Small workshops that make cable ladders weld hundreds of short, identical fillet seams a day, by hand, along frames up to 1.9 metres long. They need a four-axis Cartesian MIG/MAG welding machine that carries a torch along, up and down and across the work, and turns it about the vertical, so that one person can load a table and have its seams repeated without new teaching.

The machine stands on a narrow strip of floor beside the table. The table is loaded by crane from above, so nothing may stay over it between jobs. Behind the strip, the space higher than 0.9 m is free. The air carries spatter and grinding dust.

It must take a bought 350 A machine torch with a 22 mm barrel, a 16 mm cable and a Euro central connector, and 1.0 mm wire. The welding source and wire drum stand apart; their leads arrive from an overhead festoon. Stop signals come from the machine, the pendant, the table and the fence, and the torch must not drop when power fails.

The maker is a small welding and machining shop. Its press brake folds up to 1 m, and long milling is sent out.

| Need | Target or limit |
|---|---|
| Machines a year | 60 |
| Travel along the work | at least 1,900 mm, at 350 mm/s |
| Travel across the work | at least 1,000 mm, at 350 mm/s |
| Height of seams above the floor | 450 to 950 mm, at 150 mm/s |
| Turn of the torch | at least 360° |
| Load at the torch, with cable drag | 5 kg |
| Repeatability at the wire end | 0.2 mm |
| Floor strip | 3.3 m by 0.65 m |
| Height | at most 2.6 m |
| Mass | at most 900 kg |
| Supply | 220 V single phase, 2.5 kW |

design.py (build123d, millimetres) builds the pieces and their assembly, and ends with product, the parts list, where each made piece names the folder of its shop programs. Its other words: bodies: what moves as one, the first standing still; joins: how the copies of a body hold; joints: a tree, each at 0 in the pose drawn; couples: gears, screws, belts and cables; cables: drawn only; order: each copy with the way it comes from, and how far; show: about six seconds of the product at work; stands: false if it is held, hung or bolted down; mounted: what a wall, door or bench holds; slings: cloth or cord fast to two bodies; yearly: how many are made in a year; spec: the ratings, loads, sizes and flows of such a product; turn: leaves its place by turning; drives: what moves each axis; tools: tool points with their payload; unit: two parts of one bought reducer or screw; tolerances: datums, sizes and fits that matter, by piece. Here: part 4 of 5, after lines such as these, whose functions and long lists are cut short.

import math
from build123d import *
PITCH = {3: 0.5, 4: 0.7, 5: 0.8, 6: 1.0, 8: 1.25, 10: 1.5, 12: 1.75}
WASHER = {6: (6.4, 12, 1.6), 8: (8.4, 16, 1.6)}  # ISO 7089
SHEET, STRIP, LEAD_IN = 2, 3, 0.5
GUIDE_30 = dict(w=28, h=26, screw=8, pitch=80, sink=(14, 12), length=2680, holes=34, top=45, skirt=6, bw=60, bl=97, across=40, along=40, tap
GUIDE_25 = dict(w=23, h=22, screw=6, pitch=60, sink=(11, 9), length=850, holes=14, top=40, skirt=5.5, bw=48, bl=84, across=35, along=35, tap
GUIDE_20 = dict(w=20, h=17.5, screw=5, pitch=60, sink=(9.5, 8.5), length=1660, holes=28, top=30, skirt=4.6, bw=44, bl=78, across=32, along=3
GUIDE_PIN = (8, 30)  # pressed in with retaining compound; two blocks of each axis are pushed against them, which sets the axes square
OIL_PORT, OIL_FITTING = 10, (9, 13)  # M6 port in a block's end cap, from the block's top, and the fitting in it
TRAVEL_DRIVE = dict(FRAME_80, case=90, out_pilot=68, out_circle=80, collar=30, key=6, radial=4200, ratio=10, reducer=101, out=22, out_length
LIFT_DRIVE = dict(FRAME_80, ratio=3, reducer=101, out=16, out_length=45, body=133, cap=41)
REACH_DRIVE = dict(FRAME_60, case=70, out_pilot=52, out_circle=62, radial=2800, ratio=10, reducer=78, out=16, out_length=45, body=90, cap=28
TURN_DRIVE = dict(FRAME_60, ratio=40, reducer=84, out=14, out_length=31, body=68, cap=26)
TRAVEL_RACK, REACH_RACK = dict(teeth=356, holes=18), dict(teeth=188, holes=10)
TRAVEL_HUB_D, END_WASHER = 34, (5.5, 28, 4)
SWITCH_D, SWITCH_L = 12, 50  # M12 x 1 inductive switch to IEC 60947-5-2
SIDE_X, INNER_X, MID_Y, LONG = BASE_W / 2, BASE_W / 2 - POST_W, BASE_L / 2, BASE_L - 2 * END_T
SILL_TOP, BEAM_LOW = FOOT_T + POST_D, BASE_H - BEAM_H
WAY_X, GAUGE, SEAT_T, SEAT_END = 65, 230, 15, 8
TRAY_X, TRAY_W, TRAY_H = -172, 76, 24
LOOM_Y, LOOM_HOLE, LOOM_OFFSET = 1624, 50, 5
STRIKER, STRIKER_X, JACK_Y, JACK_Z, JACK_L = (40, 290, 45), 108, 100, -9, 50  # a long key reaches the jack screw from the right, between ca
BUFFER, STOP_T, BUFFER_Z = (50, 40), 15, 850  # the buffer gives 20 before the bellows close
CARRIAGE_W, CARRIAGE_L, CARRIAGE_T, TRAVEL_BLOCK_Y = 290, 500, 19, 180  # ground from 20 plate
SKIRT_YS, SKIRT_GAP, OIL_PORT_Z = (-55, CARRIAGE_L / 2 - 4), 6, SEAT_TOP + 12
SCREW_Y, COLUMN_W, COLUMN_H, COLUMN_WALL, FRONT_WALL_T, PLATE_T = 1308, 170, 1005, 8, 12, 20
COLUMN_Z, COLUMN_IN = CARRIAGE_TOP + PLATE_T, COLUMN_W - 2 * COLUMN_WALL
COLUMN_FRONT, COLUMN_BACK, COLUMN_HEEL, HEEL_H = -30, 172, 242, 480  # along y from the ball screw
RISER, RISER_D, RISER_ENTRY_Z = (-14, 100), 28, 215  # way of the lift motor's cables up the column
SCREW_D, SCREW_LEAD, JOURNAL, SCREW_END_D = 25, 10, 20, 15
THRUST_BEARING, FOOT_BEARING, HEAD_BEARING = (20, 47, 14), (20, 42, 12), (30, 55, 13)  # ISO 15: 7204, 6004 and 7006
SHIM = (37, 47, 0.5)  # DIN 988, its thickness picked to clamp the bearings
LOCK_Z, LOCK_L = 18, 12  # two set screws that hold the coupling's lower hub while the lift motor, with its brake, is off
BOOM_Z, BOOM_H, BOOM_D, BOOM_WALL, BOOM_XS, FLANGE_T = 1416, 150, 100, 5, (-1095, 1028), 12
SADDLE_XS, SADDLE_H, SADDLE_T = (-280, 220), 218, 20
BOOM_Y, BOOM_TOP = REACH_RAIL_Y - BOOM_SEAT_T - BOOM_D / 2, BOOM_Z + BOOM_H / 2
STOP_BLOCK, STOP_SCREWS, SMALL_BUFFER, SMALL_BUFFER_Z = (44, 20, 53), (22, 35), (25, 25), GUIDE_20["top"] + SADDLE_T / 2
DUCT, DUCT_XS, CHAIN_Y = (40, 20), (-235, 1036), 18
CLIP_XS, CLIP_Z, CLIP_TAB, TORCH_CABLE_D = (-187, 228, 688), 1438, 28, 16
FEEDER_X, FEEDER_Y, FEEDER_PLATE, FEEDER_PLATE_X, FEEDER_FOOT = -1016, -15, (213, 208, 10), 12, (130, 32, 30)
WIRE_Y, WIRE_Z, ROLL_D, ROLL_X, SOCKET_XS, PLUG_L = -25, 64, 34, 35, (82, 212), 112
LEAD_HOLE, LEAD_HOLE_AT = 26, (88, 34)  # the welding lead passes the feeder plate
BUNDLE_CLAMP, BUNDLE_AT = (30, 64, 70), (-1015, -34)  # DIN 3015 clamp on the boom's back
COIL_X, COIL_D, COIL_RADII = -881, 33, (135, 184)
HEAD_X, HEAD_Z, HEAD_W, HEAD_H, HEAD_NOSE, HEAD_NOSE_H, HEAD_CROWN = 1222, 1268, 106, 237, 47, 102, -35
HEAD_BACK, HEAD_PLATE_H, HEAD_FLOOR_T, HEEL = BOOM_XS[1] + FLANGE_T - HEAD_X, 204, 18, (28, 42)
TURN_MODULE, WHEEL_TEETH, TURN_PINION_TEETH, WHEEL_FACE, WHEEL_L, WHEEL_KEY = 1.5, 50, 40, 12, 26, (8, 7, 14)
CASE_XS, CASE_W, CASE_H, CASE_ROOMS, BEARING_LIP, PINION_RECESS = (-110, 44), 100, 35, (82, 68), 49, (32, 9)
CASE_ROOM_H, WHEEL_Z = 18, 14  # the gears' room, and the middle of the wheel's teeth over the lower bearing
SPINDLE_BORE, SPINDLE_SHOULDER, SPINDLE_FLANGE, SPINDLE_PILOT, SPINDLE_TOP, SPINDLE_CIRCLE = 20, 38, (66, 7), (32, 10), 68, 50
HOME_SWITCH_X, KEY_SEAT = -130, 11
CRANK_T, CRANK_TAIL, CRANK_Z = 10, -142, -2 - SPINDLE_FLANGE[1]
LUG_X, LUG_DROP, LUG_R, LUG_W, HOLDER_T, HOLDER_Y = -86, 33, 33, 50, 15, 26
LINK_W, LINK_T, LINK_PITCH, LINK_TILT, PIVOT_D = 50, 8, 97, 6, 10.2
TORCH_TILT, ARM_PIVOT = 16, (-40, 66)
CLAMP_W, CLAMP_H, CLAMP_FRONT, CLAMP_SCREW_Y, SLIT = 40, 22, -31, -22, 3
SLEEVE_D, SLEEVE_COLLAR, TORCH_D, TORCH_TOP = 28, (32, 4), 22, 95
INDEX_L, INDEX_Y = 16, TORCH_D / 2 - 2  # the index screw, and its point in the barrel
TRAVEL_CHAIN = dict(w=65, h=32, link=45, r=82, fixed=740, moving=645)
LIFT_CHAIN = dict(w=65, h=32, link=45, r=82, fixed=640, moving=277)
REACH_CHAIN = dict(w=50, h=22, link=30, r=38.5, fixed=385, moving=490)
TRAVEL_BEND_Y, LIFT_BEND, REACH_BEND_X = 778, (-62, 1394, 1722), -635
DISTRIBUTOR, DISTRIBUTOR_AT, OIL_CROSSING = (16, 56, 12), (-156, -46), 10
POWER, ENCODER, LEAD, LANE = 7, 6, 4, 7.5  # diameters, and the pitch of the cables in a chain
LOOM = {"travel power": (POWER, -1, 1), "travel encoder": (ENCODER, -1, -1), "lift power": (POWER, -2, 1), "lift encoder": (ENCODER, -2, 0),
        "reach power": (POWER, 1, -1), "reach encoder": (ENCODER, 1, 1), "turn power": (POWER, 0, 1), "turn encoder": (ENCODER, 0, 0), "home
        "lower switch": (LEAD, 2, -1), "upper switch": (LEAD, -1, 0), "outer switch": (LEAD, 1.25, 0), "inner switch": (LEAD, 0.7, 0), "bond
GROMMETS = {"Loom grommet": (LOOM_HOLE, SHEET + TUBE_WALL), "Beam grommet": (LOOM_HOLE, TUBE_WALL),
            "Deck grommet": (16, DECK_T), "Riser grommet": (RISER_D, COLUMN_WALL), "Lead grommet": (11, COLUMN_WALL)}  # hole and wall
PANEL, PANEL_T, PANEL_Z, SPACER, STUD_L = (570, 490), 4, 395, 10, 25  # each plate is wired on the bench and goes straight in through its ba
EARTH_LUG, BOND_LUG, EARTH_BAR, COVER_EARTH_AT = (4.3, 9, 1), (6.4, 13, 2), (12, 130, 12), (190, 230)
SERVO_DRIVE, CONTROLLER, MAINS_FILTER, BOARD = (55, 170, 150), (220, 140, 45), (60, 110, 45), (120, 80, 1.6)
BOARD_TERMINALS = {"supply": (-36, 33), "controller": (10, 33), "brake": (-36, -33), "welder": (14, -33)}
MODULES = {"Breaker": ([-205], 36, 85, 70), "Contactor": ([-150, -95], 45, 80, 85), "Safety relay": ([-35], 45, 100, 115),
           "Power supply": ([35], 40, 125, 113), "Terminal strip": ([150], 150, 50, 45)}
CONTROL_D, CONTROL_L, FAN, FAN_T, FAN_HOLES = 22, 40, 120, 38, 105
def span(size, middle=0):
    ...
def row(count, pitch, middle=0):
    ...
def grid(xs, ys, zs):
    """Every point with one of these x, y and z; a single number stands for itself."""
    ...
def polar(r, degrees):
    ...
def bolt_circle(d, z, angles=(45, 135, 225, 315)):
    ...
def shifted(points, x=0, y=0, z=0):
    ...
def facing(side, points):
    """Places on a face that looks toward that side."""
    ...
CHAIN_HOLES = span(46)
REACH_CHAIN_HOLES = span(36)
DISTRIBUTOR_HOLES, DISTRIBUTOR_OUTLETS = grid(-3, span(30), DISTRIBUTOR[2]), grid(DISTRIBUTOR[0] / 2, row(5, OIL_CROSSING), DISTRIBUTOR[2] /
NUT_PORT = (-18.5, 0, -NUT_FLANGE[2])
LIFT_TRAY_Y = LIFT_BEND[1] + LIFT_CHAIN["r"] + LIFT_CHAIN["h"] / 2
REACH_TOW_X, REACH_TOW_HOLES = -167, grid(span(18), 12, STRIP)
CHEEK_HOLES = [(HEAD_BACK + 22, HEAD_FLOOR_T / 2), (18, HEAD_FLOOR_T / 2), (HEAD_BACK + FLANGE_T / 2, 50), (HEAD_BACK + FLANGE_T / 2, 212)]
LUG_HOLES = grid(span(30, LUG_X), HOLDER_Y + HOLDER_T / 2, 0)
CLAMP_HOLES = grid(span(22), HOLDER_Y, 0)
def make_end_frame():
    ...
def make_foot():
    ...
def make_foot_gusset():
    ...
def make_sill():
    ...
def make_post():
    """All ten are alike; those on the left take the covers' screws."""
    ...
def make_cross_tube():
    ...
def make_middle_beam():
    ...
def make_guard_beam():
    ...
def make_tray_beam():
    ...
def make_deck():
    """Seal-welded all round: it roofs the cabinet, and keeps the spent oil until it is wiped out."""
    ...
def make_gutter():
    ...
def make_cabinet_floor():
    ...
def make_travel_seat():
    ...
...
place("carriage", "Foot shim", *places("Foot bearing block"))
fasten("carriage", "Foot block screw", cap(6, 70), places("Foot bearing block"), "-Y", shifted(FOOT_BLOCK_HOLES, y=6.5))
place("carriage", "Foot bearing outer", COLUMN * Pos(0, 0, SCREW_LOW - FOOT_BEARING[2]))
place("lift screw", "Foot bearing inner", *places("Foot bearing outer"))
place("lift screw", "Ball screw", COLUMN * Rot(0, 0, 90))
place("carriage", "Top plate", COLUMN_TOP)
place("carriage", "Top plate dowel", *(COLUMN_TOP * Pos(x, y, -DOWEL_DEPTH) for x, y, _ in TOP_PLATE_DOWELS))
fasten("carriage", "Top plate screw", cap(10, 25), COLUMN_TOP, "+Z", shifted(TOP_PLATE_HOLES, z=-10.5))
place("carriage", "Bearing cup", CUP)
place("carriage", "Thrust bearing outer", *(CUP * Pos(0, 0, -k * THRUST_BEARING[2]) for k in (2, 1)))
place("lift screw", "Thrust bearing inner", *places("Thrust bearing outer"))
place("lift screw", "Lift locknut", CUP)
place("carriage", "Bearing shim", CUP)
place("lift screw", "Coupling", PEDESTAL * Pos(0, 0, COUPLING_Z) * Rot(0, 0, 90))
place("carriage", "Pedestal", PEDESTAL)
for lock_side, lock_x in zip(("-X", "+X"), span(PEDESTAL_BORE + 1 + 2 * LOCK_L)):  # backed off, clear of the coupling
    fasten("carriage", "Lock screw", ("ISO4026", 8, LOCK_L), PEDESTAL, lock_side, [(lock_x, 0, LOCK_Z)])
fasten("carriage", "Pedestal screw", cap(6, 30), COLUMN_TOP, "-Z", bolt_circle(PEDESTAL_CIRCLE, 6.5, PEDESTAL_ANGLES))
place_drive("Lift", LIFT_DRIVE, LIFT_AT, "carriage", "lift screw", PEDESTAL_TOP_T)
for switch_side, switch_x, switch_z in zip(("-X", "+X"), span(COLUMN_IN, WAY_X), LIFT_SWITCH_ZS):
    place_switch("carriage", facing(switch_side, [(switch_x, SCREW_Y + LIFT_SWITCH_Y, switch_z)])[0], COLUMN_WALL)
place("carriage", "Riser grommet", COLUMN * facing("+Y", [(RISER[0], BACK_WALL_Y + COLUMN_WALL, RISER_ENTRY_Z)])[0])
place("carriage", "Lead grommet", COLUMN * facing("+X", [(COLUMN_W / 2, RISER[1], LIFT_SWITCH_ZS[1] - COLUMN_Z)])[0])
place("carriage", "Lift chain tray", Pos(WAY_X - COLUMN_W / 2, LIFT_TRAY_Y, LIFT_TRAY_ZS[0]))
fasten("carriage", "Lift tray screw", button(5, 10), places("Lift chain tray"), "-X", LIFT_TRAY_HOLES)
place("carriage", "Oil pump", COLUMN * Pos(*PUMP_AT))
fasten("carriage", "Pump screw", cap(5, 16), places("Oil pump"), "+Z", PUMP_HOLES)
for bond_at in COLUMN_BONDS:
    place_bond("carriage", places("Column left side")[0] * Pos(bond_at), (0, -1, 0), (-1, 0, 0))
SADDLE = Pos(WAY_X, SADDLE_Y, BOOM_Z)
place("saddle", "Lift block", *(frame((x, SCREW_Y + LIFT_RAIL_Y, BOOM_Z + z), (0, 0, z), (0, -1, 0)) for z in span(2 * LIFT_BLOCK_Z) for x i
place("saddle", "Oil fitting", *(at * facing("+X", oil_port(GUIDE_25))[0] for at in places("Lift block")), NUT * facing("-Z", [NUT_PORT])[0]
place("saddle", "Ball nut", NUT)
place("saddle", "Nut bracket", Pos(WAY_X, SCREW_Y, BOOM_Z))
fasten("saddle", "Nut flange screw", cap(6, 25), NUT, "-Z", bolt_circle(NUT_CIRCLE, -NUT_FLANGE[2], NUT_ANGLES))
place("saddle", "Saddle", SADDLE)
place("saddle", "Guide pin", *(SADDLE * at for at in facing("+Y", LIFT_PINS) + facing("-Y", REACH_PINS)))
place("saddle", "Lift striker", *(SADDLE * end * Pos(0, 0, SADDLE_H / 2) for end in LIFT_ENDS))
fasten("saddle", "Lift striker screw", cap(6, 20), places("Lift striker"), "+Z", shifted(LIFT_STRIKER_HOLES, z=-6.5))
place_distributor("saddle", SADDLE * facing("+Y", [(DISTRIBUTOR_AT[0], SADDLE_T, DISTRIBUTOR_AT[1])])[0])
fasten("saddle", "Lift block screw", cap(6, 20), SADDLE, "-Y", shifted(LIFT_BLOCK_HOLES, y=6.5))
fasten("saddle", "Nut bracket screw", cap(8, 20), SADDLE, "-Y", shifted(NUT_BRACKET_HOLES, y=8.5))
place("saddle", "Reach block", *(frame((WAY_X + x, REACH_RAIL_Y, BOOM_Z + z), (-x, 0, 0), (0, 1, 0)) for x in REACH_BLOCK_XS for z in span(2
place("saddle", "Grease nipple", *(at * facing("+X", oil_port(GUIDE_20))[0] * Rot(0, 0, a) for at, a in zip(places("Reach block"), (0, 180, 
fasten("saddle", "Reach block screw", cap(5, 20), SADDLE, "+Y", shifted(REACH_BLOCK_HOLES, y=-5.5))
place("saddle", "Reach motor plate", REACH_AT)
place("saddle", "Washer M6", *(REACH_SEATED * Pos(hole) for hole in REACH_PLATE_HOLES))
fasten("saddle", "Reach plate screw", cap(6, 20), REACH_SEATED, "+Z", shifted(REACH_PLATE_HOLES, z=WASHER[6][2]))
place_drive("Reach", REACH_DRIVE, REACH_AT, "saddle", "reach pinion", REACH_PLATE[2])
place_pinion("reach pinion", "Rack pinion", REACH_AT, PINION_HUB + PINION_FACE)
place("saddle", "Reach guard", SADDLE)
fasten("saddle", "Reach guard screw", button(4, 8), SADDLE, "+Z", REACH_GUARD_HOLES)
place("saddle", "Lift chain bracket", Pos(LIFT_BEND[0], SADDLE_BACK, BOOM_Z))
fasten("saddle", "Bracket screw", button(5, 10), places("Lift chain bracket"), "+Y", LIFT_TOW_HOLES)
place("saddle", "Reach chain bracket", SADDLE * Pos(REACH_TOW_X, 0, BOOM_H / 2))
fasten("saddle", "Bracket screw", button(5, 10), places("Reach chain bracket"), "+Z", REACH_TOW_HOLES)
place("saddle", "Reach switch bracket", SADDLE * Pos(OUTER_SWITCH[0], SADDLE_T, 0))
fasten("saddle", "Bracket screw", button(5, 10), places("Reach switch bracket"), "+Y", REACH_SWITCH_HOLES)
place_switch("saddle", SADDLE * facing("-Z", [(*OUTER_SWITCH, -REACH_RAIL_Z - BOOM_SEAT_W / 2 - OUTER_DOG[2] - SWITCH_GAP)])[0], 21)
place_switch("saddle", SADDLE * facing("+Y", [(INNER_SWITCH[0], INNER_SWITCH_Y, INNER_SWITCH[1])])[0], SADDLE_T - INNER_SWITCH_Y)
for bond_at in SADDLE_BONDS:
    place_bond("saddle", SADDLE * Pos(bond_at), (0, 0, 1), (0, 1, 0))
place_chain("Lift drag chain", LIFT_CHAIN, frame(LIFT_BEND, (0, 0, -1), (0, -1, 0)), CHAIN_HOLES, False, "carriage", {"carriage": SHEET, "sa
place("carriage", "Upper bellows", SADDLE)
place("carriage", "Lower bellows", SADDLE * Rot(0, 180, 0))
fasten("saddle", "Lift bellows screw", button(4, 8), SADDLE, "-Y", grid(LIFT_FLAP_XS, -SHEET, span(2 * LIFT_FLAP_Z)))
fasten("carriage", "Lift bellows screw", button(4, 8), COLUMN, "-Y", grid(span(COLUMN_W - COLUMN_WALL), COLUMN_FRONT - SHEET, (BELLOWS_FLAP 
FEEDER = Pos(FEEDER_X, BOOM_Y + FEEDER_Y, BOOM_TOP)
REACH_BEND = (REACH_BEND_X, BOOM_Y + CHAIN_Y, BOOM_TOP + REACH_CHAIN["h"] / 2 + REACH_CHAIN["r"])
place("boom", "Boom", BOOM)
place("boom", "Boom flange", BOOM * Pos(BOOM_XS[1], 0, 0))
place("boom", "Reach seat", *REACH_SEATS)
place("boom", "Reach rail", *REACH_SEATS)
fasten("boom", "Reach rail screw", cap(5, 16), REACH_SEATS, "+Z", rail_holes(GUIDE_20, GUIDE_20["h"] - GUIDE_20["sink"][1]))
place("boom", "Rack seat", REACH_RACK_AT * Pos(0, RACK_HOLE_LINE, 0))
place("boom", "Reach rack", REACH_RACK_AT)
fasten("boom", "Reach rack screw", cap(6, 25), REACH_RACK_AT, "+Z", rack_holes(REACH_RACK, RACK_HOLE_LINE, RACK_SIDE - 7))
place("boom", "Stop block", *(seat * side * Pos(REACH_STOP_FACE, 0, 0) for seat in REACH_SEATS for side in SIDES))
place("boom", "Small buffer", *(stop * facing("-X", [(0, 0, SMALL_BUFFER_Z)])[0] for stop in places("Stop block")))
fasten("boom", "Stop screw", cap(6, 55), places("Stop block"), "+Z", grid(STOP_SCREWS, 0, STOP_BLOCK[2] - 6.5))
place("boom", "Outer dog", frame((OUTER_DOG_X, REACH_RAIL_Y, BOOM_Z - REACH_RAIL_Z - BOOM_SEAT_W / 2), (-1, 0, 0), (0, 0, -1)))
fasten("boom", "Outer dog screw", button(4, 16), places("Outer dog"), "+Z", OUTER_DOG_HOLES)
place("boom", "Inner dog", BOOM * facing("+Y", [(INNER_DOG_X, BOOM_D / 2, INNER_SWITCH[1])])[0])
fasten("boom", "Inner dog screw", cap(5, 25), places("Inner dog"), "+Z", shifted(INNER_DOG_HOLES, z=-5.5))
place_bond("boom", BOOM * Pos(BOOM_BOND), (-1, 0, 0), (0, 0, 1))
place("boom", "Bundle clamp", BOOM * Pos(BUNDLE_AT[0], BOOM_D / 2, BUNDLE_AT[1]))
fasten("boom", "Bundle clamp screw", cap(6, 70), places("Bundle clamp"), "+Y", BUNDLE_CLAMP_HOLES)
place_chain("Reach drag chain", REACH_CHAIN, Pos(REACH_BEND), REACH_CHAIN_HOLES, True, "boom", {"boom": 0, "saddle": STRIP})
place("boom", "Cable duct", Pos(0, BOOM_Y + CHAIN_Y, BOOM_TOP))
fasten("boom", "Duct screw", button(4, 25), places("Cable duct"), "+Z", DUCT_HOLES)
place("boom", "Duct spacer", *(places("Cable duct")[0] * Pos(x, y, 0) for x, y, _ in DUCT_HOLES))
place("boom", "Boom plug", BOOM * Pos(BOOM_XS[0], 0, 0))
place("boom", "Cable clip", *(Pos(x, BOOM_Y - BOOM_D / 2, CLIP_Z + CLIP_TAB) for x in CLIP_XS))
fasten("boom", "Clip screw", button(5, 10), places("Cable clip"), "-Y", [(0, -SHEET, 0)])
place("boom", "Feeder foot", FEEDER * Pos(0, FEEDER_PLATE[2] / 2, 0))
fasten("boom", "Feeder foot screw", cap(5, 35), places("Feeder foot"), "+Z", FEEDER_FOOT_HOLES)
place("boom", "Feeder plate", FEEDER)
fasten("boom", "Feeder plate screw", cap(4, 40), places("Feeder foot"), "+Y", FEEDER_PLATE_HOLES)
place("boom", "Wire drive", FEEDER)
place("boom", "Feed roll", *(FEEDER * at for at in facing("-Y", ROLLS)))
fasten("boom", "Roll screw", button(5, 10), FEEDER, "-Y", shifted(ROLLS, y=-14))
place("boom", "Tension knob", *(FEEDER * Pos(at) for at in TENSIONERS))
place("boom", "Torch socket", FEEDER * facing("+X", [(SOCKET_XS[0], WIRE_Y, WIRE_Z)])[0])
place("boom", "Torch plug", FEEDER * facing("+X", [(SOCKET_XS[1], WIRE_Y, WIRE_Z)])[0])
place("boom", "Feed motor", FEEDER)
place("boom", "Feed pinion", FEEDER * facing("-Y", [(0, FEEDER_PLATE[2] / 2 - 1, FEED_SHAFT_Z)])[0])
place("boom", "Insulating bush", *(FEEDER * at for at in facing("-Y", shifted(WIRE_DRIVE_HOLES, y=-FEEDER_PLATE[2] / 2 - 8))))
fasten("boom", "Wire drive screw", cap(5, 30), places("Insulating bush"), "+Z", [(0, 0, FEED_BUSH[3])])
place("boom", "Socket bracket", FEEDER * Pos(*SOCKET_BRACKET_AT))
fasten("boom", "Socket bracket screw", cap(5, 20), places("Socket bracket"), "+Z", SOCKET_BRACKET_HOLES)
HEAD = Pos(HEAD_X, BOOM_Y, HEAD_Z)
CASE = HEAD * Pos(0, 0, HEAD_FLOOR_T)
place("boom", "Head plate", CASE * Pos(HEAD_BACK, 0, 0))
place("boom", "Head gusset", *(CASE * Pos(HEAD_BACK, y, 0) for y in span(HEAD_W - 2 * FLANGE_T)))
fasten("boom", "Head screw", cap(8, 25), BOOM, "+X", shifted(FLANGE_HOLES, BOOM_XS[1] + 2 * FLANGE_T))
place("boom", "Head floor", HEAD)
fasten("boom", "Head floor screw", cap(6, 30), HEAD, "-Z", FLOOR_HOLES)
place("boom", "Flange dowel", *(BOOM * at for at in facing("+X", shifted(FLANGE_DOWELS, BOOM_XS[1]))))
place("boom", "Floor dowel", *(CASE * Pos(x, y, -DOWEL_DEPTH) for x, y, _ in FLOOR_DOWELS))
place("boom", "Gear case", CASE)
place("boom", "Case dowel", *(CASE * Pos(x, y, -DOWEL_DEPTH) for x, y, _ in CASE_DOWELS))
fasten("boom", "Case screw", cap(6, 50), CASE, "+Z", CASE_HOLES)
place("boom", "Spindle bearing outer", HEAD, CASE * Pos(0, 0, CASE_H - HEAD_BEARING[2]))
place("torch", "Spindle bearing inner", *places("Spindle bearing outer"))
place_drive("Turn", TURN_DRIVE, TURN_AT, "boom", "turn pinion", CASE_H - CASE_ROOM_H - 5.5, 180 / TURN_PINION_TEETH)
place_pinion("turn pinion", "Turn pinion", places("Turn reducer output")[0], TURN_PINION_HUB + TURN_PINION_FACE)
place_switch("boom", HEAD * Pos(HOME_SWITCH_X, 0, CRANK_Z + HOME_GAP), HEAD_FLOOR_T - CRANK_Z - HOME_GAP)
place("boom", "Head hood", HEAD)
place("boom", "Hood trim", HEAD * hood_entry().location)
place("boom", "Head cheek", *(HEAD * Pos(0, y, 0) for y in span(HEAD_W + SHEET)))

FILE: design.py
for cheek_side, cheek_y in zip(("-Y", "+Y"), span(HEAD_W + 2 * SHEET)):
    fasten("boom", "Cheek screw", button(4, 8), HEAD, cheek_side, [(x, cheek_y, z) for x, z in CHEEK_HOLES])

# ---- spindle, holder and torch
CRANK = HEAD * Pos(0, 0, CRANK_Z)
LUG = CRANK * Pos(LUG_X, 0, -CRANK_T - LUG_DROP)
LINK = LUG * Rot(0, LINK_TILT, 0) * Pos(0, 0, -LINK_PITCH)
TORCH = LINK * Pos(0, 0, -LINK_PITCH) * Rot(0, TORCH_TILT - LINK_TILT, 0) * Pos(-ARM_PIVOT[0], 0, -ARM_PIVOT[1])
place("torch", "Spindle", HEAD)
place("torch", "Spindle key", HEAD * Pos(KEY_SEAT, 0, HEAD_BEARING[2] + WHEEL_Z))
place("torch", "Spindle gear", HEAD * Pos(0, 0, HEAD_BEARING[2]))
place("torch", "Preload shim", HEAD * Pos(0, 0, HEAD_BEARING[2] + WHEEL_L))
place("torch", "Spindle locknut", CASE * Pos(0, 0, CASE_H))
place("torch", "Cable liner", HEAD * Pos(0, 0, SPINDLE_TOP), CRANK * facing("-Z", [(0, 0, -SPINDLE_PILOT[1])])[0])
place("torch", "Crank", CRANK)
fasten("torch", "Crank screw", cap(5, 16), CRANK, "-Z", bolt_circle(SPINDLE_CIRCLE, -CRANK_T))
place("torch", "Lug", LUG * Pos(0, HOLDER_Y + HOLDER_T / 2, 0))
fasten("torch", "Lug screw", cap(6, 16), CRANK, "+Z", shifted(LUG_HOLES, z=-5))
place("torch", "Holder link", *(LINK * Pos(0, y, 0) for y in span(HOLDER_T + LINK_T, HOLDER_Y + HOLDER_T / 2)))
place("torch", "Link spacer", LINK * facing("+Y", [(0, HOLDER_Y, 0)])[0])
fasten("torch", "Link bolt", cap(10, 45), LINK, "-Y", grid(0, HOLDER_Y - LINK_T, row(3, LINK_PITCH)))
place("torch", "Link nut", *(LINK * at for at in facing("+Y", grid(0, HOLDER_Y + HOLDER_T + LINK_T, row(3, LINK_PITCH)))))
place("torch", "Torch arm", TORCH * Pos(0, HOLDER_Y, 0))
place("torch", "Torch clamp", TORCH)
fasten("torch", "Clamp screw", cap(5, 25), TORCH, "+Y", shifted(CLAMP_HOLES, y=HOLDER_T))

place("torch", "Clamp knob", TORCH * facing("-X", [(-CLAMP_W / 2, CLAMP_SCREW_Y, 0)])[0])
place("torch", "Insulating sleeve", TORCH)
place("torch", "Torch", TORCH)
place("torch", "Contact tip", TORCH * NECK_TIP * Pos(0, 0, 56))
place("torch", "Index screw", TORCH * facing("+Y", [(0, INDEX_Y, 0)])[0])
place("torch", "Nozzle insulator", TORCH * NECK_TIP)
place("torch", "Gas nozzle", TORCH * NECK_TIP)


def placed(name, piece):
    return [at * piece for at in places(name)]


def screws(name):
    return placed(name, make_screw(*SCREWS[name]))


# ================================================================ cables
def spot(on, *point):
    return (on * Pos(*point)).position


def rounded(d, *corners):
    """Points and directions along straight runs between corners (body, point and perhaps a radius), with bends of over three diameters."""
    points = [Vector(c[1]) for c in corners]
    ways = [(b - a).normalized() for a, b in zip(points, points[1:])]
    run = [(corners[0][0], points[0], ways[0])]
    for (body, _, *radius), at, a, b in zip(corners[1:], points[1:], ways, ways[1:]):
        r, half = radius[0] if radius else 3.3 * d, math.radians(a.get_angle(b)) / 2
        run += [(body, at - a * r * math.tan(half), a), (body, at + (b - a).normalized() * r * (1 / math.cos(half) - 1), (a + b).normalized()), (body, at + b * r * math.tan(half), b)]
    return run + [(corners[-1][0], points[-1], ways[-1])]


def on(body, *points):
    return [(body, point) for point in points]


def beside(run, offset):
    """The run that keeps this offset from another through all its bends."""
    out, offset, last = [], Vector(offset), run[0][2]
    for body, at, way in run:
        offset -= (last + way) * (offset.dot(way) / (1 + last.dot(way)))
        out.append((body, at + offset, way))
        last = way
    return out


def cable(d, finish, run):
    kept = [b for a, b in zip([None] + run, run) if a is None or (Vector(b[1]) - Vector(a[1])).length > 0.5]
    return {"d": d, "finish": finish, "through": [[body, [round(v, 2) for v in Vector(at)], [round(v, 4) for v in Vector(way).normalized()]] for body, at, way in kept]}


TRAVEL_LOW, TRAVEL_HIGH = span(2 * TRAVEL_CHAIN["r"], TRAVEL_BEND[2])
LIFT_FRONT, LIFT_BACK = span(2 * LIFT_CHAIN["r"], LIFT_BEND[1])
REACH_LOW, REACH_HIGH = span(2 * REACH_CHAIN["r"], REACH_BEND[2])
TRAVEL_WAY = [("base", (TRAY_X, LOOM_Y + LOOM_OFFSET, BEAM_LOW - 60)), ("base", (TRAY_X, LOOM_Y + LOOM_OFFSET, TRAVEL_LOW), 40),
              ("base", (TRAY_X, TRAVEL_BEND_Y - TRAVEL_CHAIN["r"], TRAVEL_LOW), TRAVEL_CHAIN["r"]),
              ("carriage", (TRAY_X, TRAVEL_BEND_Y - TRAVEL_CHAIN["r"], TRAVEL_HIGH), TRAVEL_CHAIN["r"])]
TO_CARRIAGE = rounded(POWER, *TRAVEL_WAY, ("carriage", (TRAY_X, TRAVEL_BEND_Y + TRAVEL_CHAIN["moving"] + 2, TRAVEL_HIGH)))
LIFT_WAY = [("carriage", (LIFT_BEND[0], LIFT_BACK, LIFT_BEND[2] + LIFT_CHAIN["r"]), LIFT_CHAIN["r"]),
            ("saddle", (LIFT_BEND[0], LIFT_FRONT, LIFT_BEND[2] + LIFT_CHAIN["r"]), LIFT_CHAIN["r"]),
            ("saddle", (LIFT_BEND[0], LIFT_FRONT, LIFT_BEND[2] - LIFT_CHAIN["moving"] - 5))]
TO_SADDLE = rounded(POWER, *TRAVEL_WAY, ("carriage", (TRAY_X, LIFT_BACK, TRAVEL_HIGH), 40), ("carriage", (LIFT_BEND[0], LIFT_BACK, TRAVEL_HIGH), 40), *LIFT_WAY)
EARTH_COLOUR = "#8a9a2a rubber"


def loom(name, source, trunk, tail, finish="black rubber"):
    """From a plug in the cabinet through the chains, in its own lane, and on along the corners that tail gives."""
    d, u, v = LOOM[name]
    run = beside(trunk, (u * LANE, v * LANE, 0))
    first, (body, last, _) = run[0][1], run[-1]
    head = rounded(d, *on("base", source, (-45, source.Y, source.Z), (first.X, first.Y, source.Z), first))
    return cable(d, finish, head + run + rounded(d, (body, last), *tail(last)))


def lift_lane(lane, z):
    """The corners of a line that joins the lift chain on the column at that height, beside the loom."""
    aside = Vector(lane * LANE, 0, 0)
    return [("carriage", aside + (LIFT_BEND[0], LIFT_BACK, z)), *((body, aside + at, *radius) for body, at, *radius in LIFT_WAY[:-1])]


def socket(axis, drive, which):
    return spot(places(f"{axis} servo")[0], *motor_sockets(drive)[which])


def switch_lead(number, beyond=0):
    return spot(places("Limit switch")[number - 1], 0, 0, SWITCH_L + beyond)


def drive_plug(number, level, across=0):
    return spot(places("Servo drive")[number], across, level * SERVO_DRIVE[1] / 3, SERVO_DRIVE[2])


def controller_plug(across, level):
    return spot(places("Controller")[0], across, level * CONTROLLER[1] / 3, CONTROLLER[2])


def filter_plug(level, across=0):
    return spot(places("Mains filter")[0], across, level * MAINS_FILTER[1] / 3, MAINS_FILTER[2])


def board_plug(use):
    return spot(places("Relay board")[0], *BOARD_TERMINALS[use], BOARD[2])


def terminal(name, level, across=0, copy=0):
    _, _, h, depth = MODULES[name]
    return spot(places(name)[copy], across, level * (h / 2 - 9), depth)


def control(name, across=0):
    return spot(places(name)[0], across, 0, -CONTROL_L)


def earth(number, angle):
    return spot(places("Earth lug")[number], *polar(EARTH_LUG[1] / 2, angle), EARTH_LUG[2])


def earth_bar(way):
    return spot(places("Earth bar")[0], 0, row(10, 13)[way], EARTH_BAR[2])


def bond(number, out=0):
    return spot(places("Bond lug")[number - 1], 13, 0, 9 + out)


def to_travel_servo(which):
    end = socket("Travel", TRAVEL_DRIVE, which)
    return lambda p: on("carriage", (p.X, LIFT_TRAY_Y + 45, p.Z), end - (70, 0, 0), end)


def up_the_column(p, across, up=0):
    x, y, z = WAY_X + RISER[0] + across, SCREW_Y + COLUMN_HEEL + 18, COLUMN_Z + RISER_ENTRY_Z + up
    return (p.X, y, p.Z), (x, y, p.Z), (x, y, z), (x, SCREW_Y + RISER[1], z)


def to_lift_servo(which, across):
    end = socket("Lift", LIFT_DRIVE, which) + (across, 0, 0)
    return lambda p: on("carriage", *up_the_column(p, across), (WAY_X + RISER[0] + across, SCREW_Y + RISER[1], end.Z), end)


def to_upper_switch(p):
    end, y = switch_lead(4, 16), SCREW_Y + RISER[1]
    return on("carriage", *up_the_column(p, 0, LANE), (WAY_X + RISER[0], y, end.Z), (end.X, y, end.Z), end, switch_lead(4))


def to_lower_switch(p):
    end = switch_lead(3, 45)
    return on("carriage", p + (0, 20, 0), (end.X, p.Y + 20, end.Z), end, switch_lead(3))


def to_reach_servo(which):
    end = socket("Reach", REACH_DRIVE, which)
    return lambda p: on("saddle", (p.X, p.Y, end.Z - 36), end - (0, 0, 36), end)


def to_outer_switch(p):
    """Down along the switch's bracket, where it passes the oil pump at the bottom of the lift."""
    end = switch_lead(5, 18)
    top = end + (0, 45, 90)
    return on("saddle", (p.X, p.Y, top.Z), top, (top.X, top.Y, end.Z), end, switch_lead(5))


def to_inner_switch(p):
    end = switch_lead(6, 17)
    return on("saddle", (p.X, p.Y, end.Z - 80), end - (0, 0, 80), end, switch_lead(6))


def reach_lane(lane, start_y):
    """The corners from over the saddle's back, through the reach chain, to its end on the boom."""
    x, y, r = WAY_X + REACH_TOW_X - LANE * (3.5 - lane), BOOM_Y + CHAIN_Y + 9.5 - LANE * lane, REACH_CHAIN["r"]
    return [*on("saddle", Vector(x, start_y, REACH_HIGH), (x, y, REACH_HIGH)), ("saddle", (REACH_BEND_X - r, y, REACH_HIGH), r), ("boom", (REACH_BEND_X - r, y, REACH_LOW), r),
            ("boom", Vector(DUCT_XS[0], y, REACH_LOW))]


def to_head(lane, *ends):
    def tail(p):
        way, low, z = reach_lane(lane, p.Y), BOOM_Z - 42 + LANE * lane, BOOM_TOP + 5.5
        x, y = way[0][1].X, way[-1][1].Y
        return [*on("saddle", (p.X, p.Y, low), (x, p.Y, low)), *way, *on("boom", (DUCT_XS[0] + 30, y, z), (HEAD_X + HEAD_BACK + 29, y, z), *ends)]
    return tail


def to_turn_servo(which):
    end = socket("Turn", TURN_DRIVE, which)
    return to_head(which + 1, end - (17, 0, 0), end)


def wire(d, a, b, x, finish="grey plastic"):
    """A lead in the cabinet: straight out of both terminals to the plane x, and across."""
    return cable(d, finish, rounded(d, *on("base", a, (x, a.Y, a.Z), (x, b.Y, b.Z), b)))


def to_column_bond(p):
    end = bond(3, 70)
    return on("carriage", p + (0, 26, 0), (p.X, p.Y + 26, end.Z - 3), end, bond(3))


def bonds():
    """Earth bar to frame, column to saddle, saddle to boom."""
    bar, up, along = earth_bar(9), lift_lane(-2, bond(4).Z), reach_lane(0, LIFT_FRONT)
    runs = (on("base", bar, (40, bar.Y, bar.Z), (bond(1).X, bond(1).Y, bar.Z), bond(1)),
            [*on("carriage", bond(4), (up[0][1].X, bond(4).Y, bond(4).Z)), *up, *on("saddle", (up[0][1].X, LIFT_FRONT, bond(5).Z), bond(5, 12), bond(5))],
            [*on("saddle", bond(6), (along[0][1].X, LIFT_FRONT, bond(6).Z)), *along, ("boom", spot(places("Bond lug")[6], 18, 0, 5))])
    return [cable(POWER, EARTH_COLOUR, rounded(POWER, *run)) for run in runs]


def travel_switch_wire(number, across):
    a, b = switch_lead(number), controller_plug(across, 1)
    return cable(LEAD, "black rubber", rounded(LEAD, *on("base", a, (a.X, a.Y, 640), (-20, a.Y, 620), (-20, b.Y, 620), (-20, b.Y, b.Z), b)))


CLIP_Y = BOOM_Y - BOOM_D / 2 - TORCH_CABLE_D / 2 - 2.5
ALONG, PLUMB = (1, 0, 0), (0, 0, -1)
# The torch cable unscrews from the torch; its end stud is no wider than its jacket, and passes the hood's slot and the liners
TORCH_CABLE = [("boom", spot(places("Torch plug")[0], 0, 0, PLUG_L), ALONG), ("boom", (-560, BOOM_Y - 56, 1512), (1, -0.14, -0.38)), ("boom", (-320, CLIP_Y, 1437), (1, 0, -0.1)),
               ("boom", (CLIP_XS[0], CLIP_Y, CLIP_Z), ALONG), ("boom", (60, CLIP_Y, 1442), ALONG), ("boom", (CLIP_XS[1], CLIP_Y, CLIP_Z), (1, 0, -0.08)),
               ("boom", (455, CLIP_Y, 1403), ALONG), ("boom", (CLIP_XS[2], CLIP_Y, CLIP_Z), (1, 0, 0.12)), ("boom", (800, CLIP_Y, 1510), (1, 0, 0.8)),
               ("boom", (945, BOOM_Y - 48, 1625), (1, 0.15, 0.68)), ("boom", (1092, BOOM_Y - 20, 1684), (1, 0.2, 0)), ("boom", (1196, BOOM_Y - 3, 1635), (0.7, 0.1, -1)),
               ("boom", (HEAD_X + 6, BOOM_Y, 1530), PLUMB), ("boom", spot(HEAD, 0, 0, 200), PLUMB), ("boom", spot(HEAD, 0, 0, 100), PLUMB),
               ("torch", spot(HEAD, 0, 0, -45), PLUMB), ("torch", spot(TORCH, 0, 0, TORCH_TOP), spot(TORCH, 0, 0, 0) - spot(TORCH, 0, 0, 1))]
CABLE_WRAP = TORCH_CABLE[12:14]  # spiral wrap where the torch cable enters the hood
# The sleeved bundle (welding lead, gas hose, feed motor cable, wire conduit), coiled over the boom as it is shipped. Its clamp takes all pull from the four leads.
# At work it is unwound as far as the clamp, and hangs from the works' overhead festoon, which leads to the welding source and the wire drum; its plugs are left off
CLAMPED = spot(places("Bundle clamp")[0], 0, BUNDLE_CLAMP[1] / 2, 0)
BUNDLE_MOUTH = ("boom", CLAMPED - (32, 0, 0), ALONG)
SUPPLY_BUNDLE = [BUNDLE_MOUTH, ("boom", CLAMPED + (20, 0, 0), ALONG), ("boom", CLAMPED + (93, 5, 30), (1, 0.17, 1)), ("boom", CLAMPED + (124, 17, 100), (0.06, 0.17, 1)),
                 ("boom", CLAMPED + (129, -5, 182), (0.06, -0.64, 0.77))]
SUPPLY_BUNDLE += [("boom", (COIL_X + COIL_D * a / 360, BOOM_Y - polar(COIL_RADII[0], a)[1], BOOM_Z + polar(COIL_RADII[1], a)[0]),
                   (6, -polar(COIL_RADII[0], a)[0], -polar(COIL_RADII[1], a)[1])) for a in range(0, 691, 30)]


def into_bundle(d, start, corners, last):
    """From the socket over these corners of the feeder, along the boom's back to that y and z, and round into the bundle's mouth."""
    turn = BUNDLE_MOUTH[1] - (4 * d, 0, 0)
    return rounded(d, *on("boom", spot(places("Torch socket")[0], *start), *(spot(FEEDER, *at) for at in (*corners, (turn.X - FEEDER_X, *last))), turn, BUNDLE_MOUTH[1]))


WELDING_LEAD = into_bundle(14, POWER_STUD, [(LEAD_HOLE_AT[0] - 4, WIRE_Y, LEAD_HOLE_AT[1]), (LEAD_HOLE_AT[0] - 4, 150, 20)], (155, -35))
GAS_HOSE = into_bundle(8, GAS_INLET, [(135, WIRE_Y, 134), (128, 30, 134), (62, 85, 90), (55, 100, -45)], (100, -45))
FEED_MOTOR_LEAD = [("boom", spot(FEEDER, -170, 84, -4), (-0.3, 0, -1)), ("boom", spot(FEEDER, -120, 90, -96), (1, 0.1, -0.5)), BUNDLE_MOUTH]
WIRE_CONDUIT = [("boom", spot(FEEDER, -96, WIRE_Y, WIRE_Z), (-1, 0, -0.2)), ("boom", spot(FEEDER, -196, 15, -20), (0, 0.7, -1)), ("boom", spot(FEEDER, -125, 86, -100), (1, 0.35, -0.3)), BUNDLE_MOUTH]


def oil_lines():
    """The pump feeds one distributor for the travel blocks and their rack, and one for the lift blocks and the ball nut.
    The reach blocks and their rack lie open between boom and saddle, and are greased by hand."""
    def outlet(number, way, out=0):
        return spot(places("Oil distributor")[number] * Pos(DISTRIBUTOR_OUTLETS[way]), 4 + out, 0, 0)

    def inlet(number, out=0):
        return spot(places("Oil distributor")[number], 0, 0, DISTRIBUTOR[2] + 4 + out)

    def fitting(number, out=0):
        return spot(places("Oil fitting")[number - 1], 0, 0, OIL_FITTING[1] + out)

    def behind_saddle(way, x, z, *ends):
        lying = SADDLE_T + LEAD / 2 + 0.5
        return on("saddle", outlet(1, way), *(spot(SADDLE, u, lying, v) for u, v in ((x, outlet(1, way).Z - BOOM_Z), (x, z), *ends)))

    low, high = (spot(places("Oil pump")[0], -4, -28, z) for z in (22, 44))
    front, left, right, side = low.Y - 15, WAY_X - CARRIAGE_W / 2 - 22, WAY_X - COLUMN_W / 2 - LEAD, Vector(OIL_FITTING[0] / 2, 0, 0)
    up, nut = lift_lane(2, high.Z), fitting(9, -4)
    runs = [on("carriage", low, (low.X, front, low.Z), (left, front, low.Z), (left, front, OIL_PORT_Z), (left, MID_Y - 20, OIL_PORT_Z), (inlet(0).X, MID_Y, OIL_PORT_Z), inlet(0)),
            [*on("carriage", high, (high.X, front, high.Z), (right, front, high.Z), (right, SCREW_Y + 50, high.Z)), *up,
             *on("saddle", (up[0][1].X, LIFT_FRONT, inlet(1).Z), inlet(1, 13), inlet(1))],
            on("carriage", outlet(0, 2), spot(places("Rack oiler")[0], 0, 0, DISTRIBUTOR[2] / 2) - side)]
    runs += [on("carriage", outlet(0, way), outlet(0, way, out), fitting(number)) for number, way, out in ((1, 0, 15), (2, 4, 15), (4, 3, GAUGE + 10))]
    runs += [on("carriage", outlet(0, 1), outlet(0, 1, GAUGE - 15), fitting(3, -5) + (-25, 0, 8), fitting(3, -5) - side)]  # passes over the jack screw's key
    runs += [behind_saddle(way, x, z, (to, z)) + on("saddle", fitting(number, -5) - side)
             for number, way, x, z, to in ((5, 4, -97, -98.5, -74), (6, 3, -92, -94, 25), (7, 0, -92, 98.5, -74), (8, 1, -87, 94, 25))]
    runs += [behind_saddle(2, -87, -89.5, (NUT_PORT[0], -89.5), (NUT_PORT[0], nut.Z - BOOM_Z - 1)) + on("saddle", nut - (0, side.X, 0))]
    return [cable(LEAD, "#b89a5a plastic", rounded(LEAD, *run)) for run in runs]


# ================================================================ lists for the shop
BLUE, CREAM, BLACK = "#1b2170 paint", "#d0c9b4 paint", "#1c1d20 paint"
STEEL, SHEET_STEEL, ALUMINIUM = "mild steel S235", "steel DC01", "aluminium 6061-T6"

def each(name, *numbers):
    return [f"{name}-{k}" for k in numbers or range(1, len(COPIES[name]) + 1)]


def made(material, finish, *names):
    return {name: {"folder": name.lower().replace(" ", "_"), "material": material, "finish": finish} for name in names}


def bought(what, material, finish, grams=None, threads=()):
    return {"bought": what, "material": material, "finish": finish, **({"grams": grams} if grams else {}), **({"threads": list(threads)} if threads else {})}


def threads(side, points, d, depth, pitch=None, male=False):
    return [{"male": male, "d": d, "pitch": pitch or PITCH[d], "from": list(at.position), "to": list(spot(at, 0, 0, -depth))} for at in facing(side, points)]


def thread(d, top, length, pitch=None, male=False):
    return threads("+Z", [(0, 0, top)], d, length, pitch, male)


def guide_pieces(axis, guide, size, grams):
    what = f"profile rail guide size {size} HGH{size}CA, {guide['length']} long, with two blocks"
    return {f"{axis} rail": bought(what, "steel", "steel"), f"{axis} block": bought(what, "steel", "steel", grams, threads("+Z", block_holes(guide), *guide["tap"]) + threads("+X", oil_port(guide), 6, 6))}


def drive_pieces(axis, drive, servo, servo_grams, reducer_grams):
    reducer = f"planetary reducer frame {drive['case']}, {drive['ratio']}:1, 3 arcmin, keyed shaft {drive['out']} x {drive['out_length']} to order"
    if "radial" in drive:
        reducer += f", reinforced output bearings for {drive['radial']} N radial"
    servo = f"AC servo motor 220 V {servo}, 3000 rpm, 17-bit absolute encoder"
    return {f"{axis} servo": bought(servo, "aluminium", "#2b2e33 paint", 0.75 * servo_grams), f"{axis} rotor": bought(servo, "steel", "steel", 0.25 * servo_grams),
            f"{axis} reducer nose": bought(reducer, "aluminium", "aluminium", 0.15 * reducer_grams, threads("-Z", bolt_circle(drive["out_circle"], 0), drive["out_screw"], 12)),
            f"{axis} reducer ring": bought(reducer, "steel", "blackened steel", 0.2 * reducer_grams),
            f"{axis} reducer adapter": bought(reducer, "aluminium", "aluminium", 0.25 * reducer_grams, threads("+Z", bolt_circle(drive["circle"], drive["reducer"]), drive["screw"], 14)),
            f"{axis} reducer input": bought(reducer, "steel", "steel", 0.05 * reducer_grams),
            f"{axis} reducer output": bought(reducer, "steel", "steel", 0.35 * reducer_grams, threads("-Z", [(0, 0, -drive["out_length"])], 5, 14))}


def joined(kind, these, those):
    """Each of these with its like among those, or all of them with the only one."""
    return [[a, b, kind] for a, b in zip(these, those * len(these))]


def spin(name, on_body, at):
    return {"name": name, "type": "hinge", "on": on_body, "moves": name, "at": list(at.position), "axis": list(spot(at, 0, 0, 1) - at.position)}


def put(copies, way=(0, 0, 1), travel=150):
    return {"put": copies, "from": list(way), "travel": travel}


def drive_in(name, *numbers, travel=None, then=()):
    """Steps for copies that go in along their own axes, as screws do; then: the moves that lead on to the outside."""
    ways, travel = {}, travel or SCREWS[name][2] + 12
    for copy in each(name, *numbers):
        at = places(name)[int(copy.rpartition("-")[2]) - 1]
        ways.setdefault(tuple(round(v, 5) + 0 for v in spot(at, 0, 0, 1) - at.position), []).append(copy)
    return [{"put": copies, "path": [[v * travel for v in way], *then]} if then else put(copies, way, travel) for way, copies in ways.items()]


def group(name, *steps):
    return {"group": name, "steps": list(steps)}


def reducer_of(axis):
    return [f"{axis} reducer {part}-1" for part in ("nose", "ring", "adapter", "input", "output")]


def servo_of(axis):
    return [f"{axis} servo-1", f"{axis} rotor-1"]


def rings(name, number=1):
    return each(f"{name} outer", number) + each(f"{name} inner", number)


def with_buffers(name, number, buffers, way):
    label = f"{name.lower()} {number}"
    return [group(label, put(each(name, number)), *drive_in("Small buffer", *buffers, travel=20)), put([f"@{label}"], way)]


def pinion_steps(copy, number, way):
    return [put([copy], way, 60), put(each("Shaft end washer", number), way, 20), *drive_in("Pinion screw, thread lock", number)]


LEFT, RIGHT, FRONT, BACK, BELOW, ABOVE = (-1, 0, 0), (1, 0, 0), (0, -1, 0), (0, 1, 0), (0, 0, -1), (0, 0, 1)
TORCH_UP = tuple(spot(TORCH, 0, 0, 1) - TORCH.position)

if __name__ == "__main__":
    assembly = Compound(children=[
        *placed("Foot", make_foot()),  # Foot
        *placed("Foot gusset", make_foot_gusset()),  # Foot gusset
        *placed("End frame", make_end_frame()),  # End frame
        *placed("End panel", make_end_panel()),  # End panel
        *placed("Sill", make_sill()),  # Sill
        *placed("Post", make_post()),  # Post
        *placed("Cross tube", make_cross_tube()),  # Cross tube
        *placed("Cabinet floor", make_cabinet_floor()),  # Cabinet floor
        *placed("Guard beam", make_guard_beam()),  # Guard beam
        *placed("Middle beam", make_middle_beam()),  # Middle beam
        *placed("Tray beam", make_tray_beam()),  # Tray beam
        *placed("Deck", make_deck()),  # Deck
        *placed("Gutter", make_gutter()),  # Gutter
        *placed("Master seat", make_master_seat()),  # Master seat
        *placed("Travel seat", make_travel_seat()),  # Travel seat
        *placed("Travel rail", make_rail(GUIDE_30)),  # Travel rail
        *screws("Travel rail screw"),  # Travel rail screw
        *placed("Travel rack", make_rack(TRAVEL_RACK)),  # Travel rack
        *screws("Travel rack screw"),  # Travel rack screw
        *placed("Travel stop", make_travel_stop()),  # Travel stop
        *placed("Travel buffer", make_buffer(*BUFFER, 10)),  # Travel buffer
        *placed("Switch bridge", make_switch_bridge()),  # Switch bridge
        *screws("Bridge screw"),  # Bridge screw
        *placed("Limit switch", make_switch()),  # Limit switch
        *placed("Switch nut", make_nut(SWITCH_D, 17, 4)),  # Switch nut
        *placed("Side panel", make_side_panel()),  # Side panel
        *placed("Control cover", make_control_cover()),  # Control cover
        *placed("Service cover", make_service_cover()),  # Service cover
        *placed("Fan cover", make_fan_cover()),  # Fan cover
        *screws("Cover screw"),  # Cover screw
        *placed("Side guard", make_side_guard()),  # Side guard
        *screws("Guard screw"),  # Guard screw
        *placed("End plate", make_end_plate()),  # End plate
        *screws("End plate screw"),  # End plate screw
        *placed("Chain tray", make_chain_tray()),  # Chain tray
        *placed("Loom grommet", make_grommet(*GROMMETS["Loom grommet"])),  # Loom grommet
        *placed("Beam grommet", make_beam_grommet()),  # Beam grommet
        *placed("Deck grommet", make_grommet(*GROMMETS["Deck grommet"], [(LEAD, 0, 0)])),  # Deck grommet
        *placed("Riser grommet", make_grommet(*GROMMETS["Riser grommet"])),  # Riser grommet
        *placed("Lead grommet", make_grommet(*GROMMETS["Lead grommet"])),  # Lead grommet
        *screws("Tray screw"),  # Tray screw
        *placed("Electrical plate", make_electrical_plate()),  # Electrical plate
        *placed("Drive plate", make_drive_plate()),  # Drive plate
        *placed("Plate spacer", make_ring(8.4, 16, SPACER)),  # Plate spacer
        *placed("Weld stud", make_weld_stud()),  # Weld stud
        *placed("Plate nut", make_nut(6, 10, 5.2, 1.8)),  # Plate nut
        *placed("Servo drive", make_cabinet_unit(SERVO_DRIVE)),  # Servo drive
        *screws("Unit screw"),  # Unit screw
        *placed("Controller", make_cabinet_unit(CONTROLLER)),  # Controller
        *placed("Mains filter", make_cabinet_unit(MAINS_FILTER)),  # Mains filter
        *placed("Top-hat rail", make_top_hat_rail()),  # Top-hat rail
        *placed("Breaker", make_module("Breaker")),  # Breaker
        *placed("Contactor", make_module("Contactor")),  # Contactor
        *placed("Safety relay", make_module("Safety relay")),  # Safety relay
        *placed("Power supply", make_module("Power supply")),  # Power supply
        *placed("Terminal strip", make_module("Terminal strip")),  # Terminal strip
        *screws("Earth screw"),  # Earth screw
        *placed("Earth lug", make_ring(*EARTH_LUG)),  # Earth lug
        *placed("Earth nut", make_nut(4, 7, 3.2, 1.8)),  # Earth nut
        *placed("Earth bar", make_earth_bar()),  # Earth bar
        *placed("Bond lug", make_bond_lug()),  # Bond lug
        *screws("Bond screw"),  # Bond screw
        *placed("Board standoff", make_standoff()),  # Board standoff
        *placed("Relay board", make_relay_board()),  # Relay board
        *screws("Board screw"),  # Board screw
        *placed("Stop button", make_control((30, 0), (30, 10), (20, 10), (20, 18), (40, 18), (40, 26), (28, 32))),  # Stop button
        *placed("Ring nut", make_nut(CONTROL_D, 27, 6)),  # Ring nut
        *placed("Reset button", make_control((30, 0), (30, 9), (22, 9), (22, 12))),  # Reset button
        *placed("Isolator", make_control((56, 0), (56, 8), (36, 8), (30, 30))),  # Isolator
        *placed("Pendant socket", make_control((32, 0), (32, 4), (26, 4), (26, 18))),  # Pendant socket
        *placed("Station socket", make_control((30, 0), (30, 4), (20, 4), (20, 16))),  # Station socket
        *placed("Fence socket", make_control((30, 0), (30, 4), (18, 4), (18, 16))),  # Fence socket
        *placed("Welder socket", make_control((30, 0), (30, 4), (22, 4), (22, 16))),  # Welder socket
        *placed("Mains gland", make_control((30, 0), (30, 6), (26, 6), (26, 20), (16, 26))),  # Mains gland
        *placed("Air filter", make_air_filter()),  # Air filter
        *placed("Fan", make_fan(FAN_T)),  # Fan
        *screws("Fan screw"),  # Fan screw
        *placed("Travel block", make_guide_block(GUIDE_30)),  # Travel block
        *placed("Carriage", make_carriage()),  # Carriage
        *placed("Guide pin", make_dowel(*GUIDE_PIN)),  # Guide pin
        *screws("Travel block screw"),  # Travel block screw
        *placed("Striker", make_striker()),  # Striker
        *screws("Striker screw"),  # Striker screw
        *placed("Jack screw", make_set_screw(8, JACK_L, 4, 5)),  # Jack screw
        *placed("Travel motor plate", make_travel_motor_plate()),  # Travel motor plate
        *placed("Washer M8", make_ring(*WASHER[8])),  # Washer M8
        *screws("Travel plate screw"),  # Travel plate screw
        *placed("Travel reducer nose", make_reducer_nose(TRAVEL_DRIVE)),  # Travel reducer nose
        *placed("Travel reducer ring", make_reducer_ring(TRAVEL_DRIVE)),  # Travel reducer ring
        *placed("Travel reducer adapter", make_reducer_adapter(TRAVEL_DRIVE)),  # Travel reducer adapter
        *placed("Travel reducer output", make_reducer_output(TRAVEL_DRIVE)),  # Travel reducer output
        *placed("Travel reducer input", make_reducer_input(TRAVEL_DRIVE)),  # Travel reducer input
        *placed("Travel servo", make_servo(TRAVEL_DRIVE)),  # Travel servo
        *placed("Travel rotor", make_rotor(TRAVEL_DRIVE)),  # Travel rotor
        *screws("Travel servo screw"),  # Travel servo screw
        *screws("Travel reducer screw"),  # Travel reducer screw
        *placed("Travel pinion", make_travel_pinion()),  # Travel pinion
        *placed("Rack pinion", make_rack_pinion()),  # Rack pinion
        *placed("Shaft end washer", make_ring(*END_WASHER)),  # Shaft end washer
        *screws("Pinion screw, thread lock"),  # Pinion screw, thread lock
        *placed("Tow arm", make_tow_arm()),  # Tow arm
        *screws("Tow arm screw"),  # Tow arm screw
        *placed("Pinion guard", make_pinion_guard()),  # Pinion guard
        *screws("Pinion guard screw"),  # Pinion guard screw
        *placed("Travel drag chain", make_drag_chain(TRAVEL_CHAIN, CHAIN_HOLES, True)),  # Travel drag chain
        *screws("Chain screw"),  # Chain screw
        *placed("Travel bellows", make_travel_bellows()),  # Travel bellows
        *screws("Travel bellows screw"),  # Travel bellows screw
        *placed("Column foot", make_column_foot()),  # Column foot
        *screws("Column bolt"),  # Column bolt
        *placed("Column dowel", make_dowel(10, 30)),  # Column dowel
        *placed("Column left side", make_column_left_side()),  # Column left side
        *placed("Column right side", make_column_right_side()),  # Column right side
        *placed("Column front", make_column_front()),  # Column front
        *placed("Column back", make_column_back()),  # Column back
        *placed("Column cap", make_column_cap()),  # Column cap
        *placed("Lift seat", make_lift_seat()),  # Lift seat
        *placed("Lift rail", make_rail(GUIDE_25)),  # Lift rail
        *screws("Lift rail screw"),  # Lift rail screw
        *placed("Lift stop", make_lift_stop()),  # Lift stop
        *screws("Lift stop screw"),  # Lift stop screw
        *placed("Stop block", make_stop_block()),  # Stop block
        *placed("Small buffer", make_buffer(*SMALL_BUFFER, 6)),  # Small buffer
        *screws("Stop screw"),  # Stop screw
        *placed("Foot bearing block", make_foot_bearing_block()),  # Foot bearing block
        *screws("Foot block screw"),  # Foot block screw
        *placed("Foot shim", make_foot_shim()),  # Foot shim
        *placed("Foot bearing outer", make_bearing_ring(FOOT_BEARING, outer=True)),  # Foot bearing outer
        *placed("Foot bearing inner", make_bearing_ring(FOOT_BEARING, outer=False)),  # Foot bearing inner
        *placed("Ball screw", make_ball_screw()),  # Ball screw
        *placed("Top plate", make_top_plate()),  # Top plate
        *placed("Top plate dowel", make_dowel(8, 30)),  # Top plate dowel
        *screws("Top plate screw"),  # Top plate screw
        *placed("Bearing cup", make_bearing_cup()),  # Bearing cup
        *placed("Thrust bearing outer", make_bearing_ring(THRUST_BEARING, outer=True)),  # Thrust bearing outer
        *placed("Thrust bearing inner", make_bearing_ring(THRUST_BEARING, outer=False)),  # Thrust bearing inner
        *placed("Lift locknut", make_locknut(JOURNAL, 32, 9.6)),  # Lift locknut
        *placed("Bearing shim", make_ring(*SHIM)),  # Bearing shim
        *placed("Coupling", make_coupling()),  # Coupling
        *placed("Lock screw", make_set_screw(8, LOCK_L, 4, 5)),  # Lock screw
        *placed("Pedestal", make_pedestal()),  # Pedestal
        *screws("Pedestal screw"),  # Pedestal screw
        *placed("Lift reducer nose", make_reducer_nose(LIFT_DRIVE)),  # Lift reducer nose
        *placed("Lift reducer ring", make_reducer_ring(LIFT_DRIVE)),  # Lift reducer ring
        *placed("Lift reducer adapter", make_reducer_adapter(LIFT_DRIVE)),  # Lift reducer adapter
        *placed("Lift reducer output", make_reducer_output(LIFT_DRIVE)),  # Lift reducer output
        *placed("Lift reducer input", make_reducer_input(LIFT_DRIVE)),  # Lift reducer input
        *placed("Lift servo", make_servo(LIFT_DRIVE)),  # Lift servo
        *placed("Lift rotor", make_rotor(LIFT_DRIVE)),  # Lift rotor
        *screws("Lift servo screw"),  # Lift servo screw
        *screws("Lift reducer screw"),  # Lift reducer screw
        *placed("Lift chain tray", make_lift_chain_tray()),  # Lift chain tray
        *screws("Lift tray screw"),  # Lift tray screw
        *placed("Chain nut", make_nut(5, 8, 4.7, 1.5)),  # Chain nut
        *placed("Oil pump", make_oil_pump()),  # Oil pump
        *screws("Pump screw"),  # Pump screw
        *placed("Oil distributor", make_oil_distributor()),  # Oil distributor
        *screws("Distributor screw"),  # Distributor screw
        *placed("Oil fitting", make_oil_fitting((OIL_FITTING[0], 3), OIL_FITTING)),  # Oil fitting
        *placed("Rack oiler", make_oil_fitting((OIL_FITTING[0], 3), OIL_FITTING, (3, 15), (3, 19))),  # Rack oiler
        *placed("Grease nipple", make_grease_nipple()),  # Grease nipple
        *placed("Lift block", make_guide_block(GUIDE_25)),  # Lift block
        *placed("Ball nut", make_ball_nut()),  # Ball nut
        *placed("Nut bracket", make_nut_bracket()),  # Nut bracket
        *screws("Nut flange screw"),  # Nut flange screw

        *placed("Saddle", make_saddle()),  # Saddle
        *placed("Lift striker", make_lift_striker()),  # Lift striker
        *screws("Lift striker screw"),  # Lift striker screw
        *screws("Lift block screw"),  # Lift block screw
        *screws("Nut bracket screw"),  # Nut bracket screw
        *placed("Reach block", make_guide_block(GUIDE_20)),  # Reach block
        *screws("Reach block screw"),  # Reach block screw
        *placed("Reach motor plate", make_reach_motor_plate()),  # Reach motor plate
        *placed("Washer M6", make_ring(*WASHER[6])),  # Washer M6
        *screws("Reach plate screw"),  # Reach plate screw
        *placed("Reach guard", make_reach_guard()),  # Reach guard
        *screws("Reach guard screw"),  # Reach guard screw
        *placed("Reach reducer nose", make_reducer_nose(REACH_DRIVE)),  # Reach reducer nose
        *placed("Reach reducer ring", make_reducer_ring(REACH_DRIVE)),  # Reach reducer ring
        *placed("Reach reducer adapter", make_reducer_adapter(REACH_DRIVE)),  # Reach reducer adapter
        *placed("Reach reducer output", make_reducer_output(REACH_DRIVE)),  # Reach reducer output
        *placed("Reach reducer input", make_reducer_input(REACH_DRIVE)),  # Reach reducer input
        *placed("Reach servo", make_servo(REACH_DRIVE)),  # Reach servo
        *placed("Reach rotor", make_rotor(REACH_DRIVE)),  # Reach rotor
        *screws("Reach servo screw"),  # Reach servo screw
        *screws("Reach reducer screw"),  # Reach reducer screw
        *placed("Lift chain bracket", make_lift_chain_bracket()),  # Lift chain bracket
        *screws("Bracket screw"),  # Bracket screw
        *placed("Reach chain bracket", make_reach_chain_bracket()),  # Reach chain bracket
        *placed("Reach switch bracket", make_reach_switch_bracket()),  # Reach switch bracket
        *placed("Lift drag chain", make_drag_chain(LIFT_CHAIN, CHAIN_HOLES, False)),  # Lift drag chain
        *placed("Upper bellows", make_lift_bellows(COLUMN_Z + COLUMN_H - BOOM_Z)),  # Upper bellows
        *placed("Lower bellows", make_lift_bellows(BOOM_Z - COLUMN_Z)),  # Lower bellows
        *screws("Lift bellows screw"),  # Lift bellows screw
        *placed("Boom", make_boom()),  # Boom
        *placed("Boom flange", make_boom_flange()),  # Boom flange
        *placed("Reach seat", make_reach_seat()),  # Reach seat
        *placed("Reach rail", make_rail(GUIDE_20)),  # Reach rail
        *screws("Reach rail screw"),  # Reach rail screw
        *placed("Rack seat", make_rack_seat()),  # Rack seat
        *placed("Reach rack", make_rack(REACH_RACK)),  # Reach rack
        *screws("Reach rack screw"),  # Reach rack screw
        *placed("Outer dog", make_outer_dog()),  # Outer dog
        *screws("Outer dog screw"),  # Outer dog screw
        *placed("Inner dog", make_inner_dog()),  # Inner dog
        *screws("Inner dog screw"),  # Inner dog screw
        *placed("Reach drag chain", make_drag_chain(REACH_CHAIN, REACH_CHAIN_HOLES, True)),  # Reach drag chain
        *placed("Cable duct", make_cable_duct()),  # Cable duct
        *screws("Duct screw"),  # Duct screw
        *placed("Duct spacer", make_ring(4.3, 8, DUCT[1] - SHEET)),  # Duct spacer
        *placed("Boom plug", make_boom_plug()),  # Boom plug
        *placed("Cable clip", make_cable_clip()),  # Cable clip
        *screws("Clip screw"),  # Clip screw
        *placed("Feeder foot", make_feeder_foot()),  # Feeder foot
        *screws("Feeder foot screw"),  # Feeder foot screw
        *placed("Feeder plate", make_feeder_plate()),  # Feeder plate
        *screws("Feeder plate screw"),  # Feeder plate screw
        *placed("Wire drive", make_wire_drive()),  # Wire drive
        *placed("Feed roll", make_feed_roll()),  # Feed roll
        *screws("Roll screw"),  # Roll screw
        *placed("Tension knob", make_tension_knob()),  # Tension knob
        *placed("Torch socket", make_torch_socket()),  # Torch socket
        *placed("Torch plug", make_torch_plug()),  # Torch plug
        *placed("Feed motor", make_feed_motor()),  # Feed motor
        *screws("Wire drive screw"),  # Wire drive screw
        *placed("Insulating bush", make_feed_bush()),  # Insulating bush
        *placed("Feed pinion", make_feed_pinion()),  # Feed pinion
        *placed("Socket bracket", make_socket_bracket()),  # Socket bracket
        *screws("Socket bracket screw"),  # Socket bracket screw
        *placed("Bundle clamp", make_bundle_clamp()),  # Bundle clamp
        *screws("Bundle clamp screw"),  # Bundle clamp screw
        *placed("Head plate", make_head_plate()),  # Head plate
        *placed("Head gusset", make_head_gusset()),  # Head gusset
        *screws("Head screw"),  # Head screw
        *placed("Head floor", make_head_floor()),  # Head floor
        *screws("Head floor screw"),  # Head floor screw
        *placed("Flange dowel", make_dowel(10, 2 * FLANGE_T)),  # Flange dowel
        *placed("Floor dowel", make_dowel(5, 20)),  # Floor dowel
        *placed("Gear case", make_gear_case()),  # Gear case
        *placed("Case dowel", make_dowel(5, 20)),  # Case dowel
        *screws("Case screw"),  # Case screw
        *placed("Spindle bearing outer", make_bearing_ring(HEAD_BEARING, outer=True)),  # Spindle bearing outer
        *placed("Spindle bearing inner", make_bearing_ring(HEAD_BEARING, outer=False)),  # Spindle bearing inner
        *placed("Turn reducer nose", make_reducer_nose(TURN_DRIVE)),  # Turn reducer nose
        *placed("Turn reducer ring", make_reducer_ring(TURN_DRIVE)),  # Turn reducer ring
        *placed("Turn reducer adapter", make_reducer_adapter(TURN_DRIVE)),  # Turn reducer adapter
        *placed("Turn reducer output", make_reducer_output(TURN_DRIVE)),  # Turn reducer output
        *placed("Turn reducer input", make_reducer_input(TURN_DRIVE)),  # Turn reducer input
        *placed("Turn servo", make_servo(TURN_DRIVE)),  # Turn servo
        *placed("Turn rotor", make_rotor(TURN_DRIVE)),  # Turn rotor
        *screws("Turn servo screw"),  # Turn servo screw
        *screws("Turn reducer screw"),  # Turn reducer screw
        *placed("Turn pinion", make_turn_pinion()),  # Turn pinion
        *placed("Head hood", make_head_hood()),  # Head hood
        *placed("Hood trim", make_hood_trim()),  # Hood trim
        *placed("Head cheek", make_head_cheek()),  # Head cheek
        *screws("Cheek screw"),  # Cheek screw
        *placed("Spindle", make_spindle()),  # Spindle
        *placed("Spindle key", make_key(*WHEEL_KEY)),  # Spindle key
        *placed("Spindle gear", make_spindle_gear()),  # Spindle gear
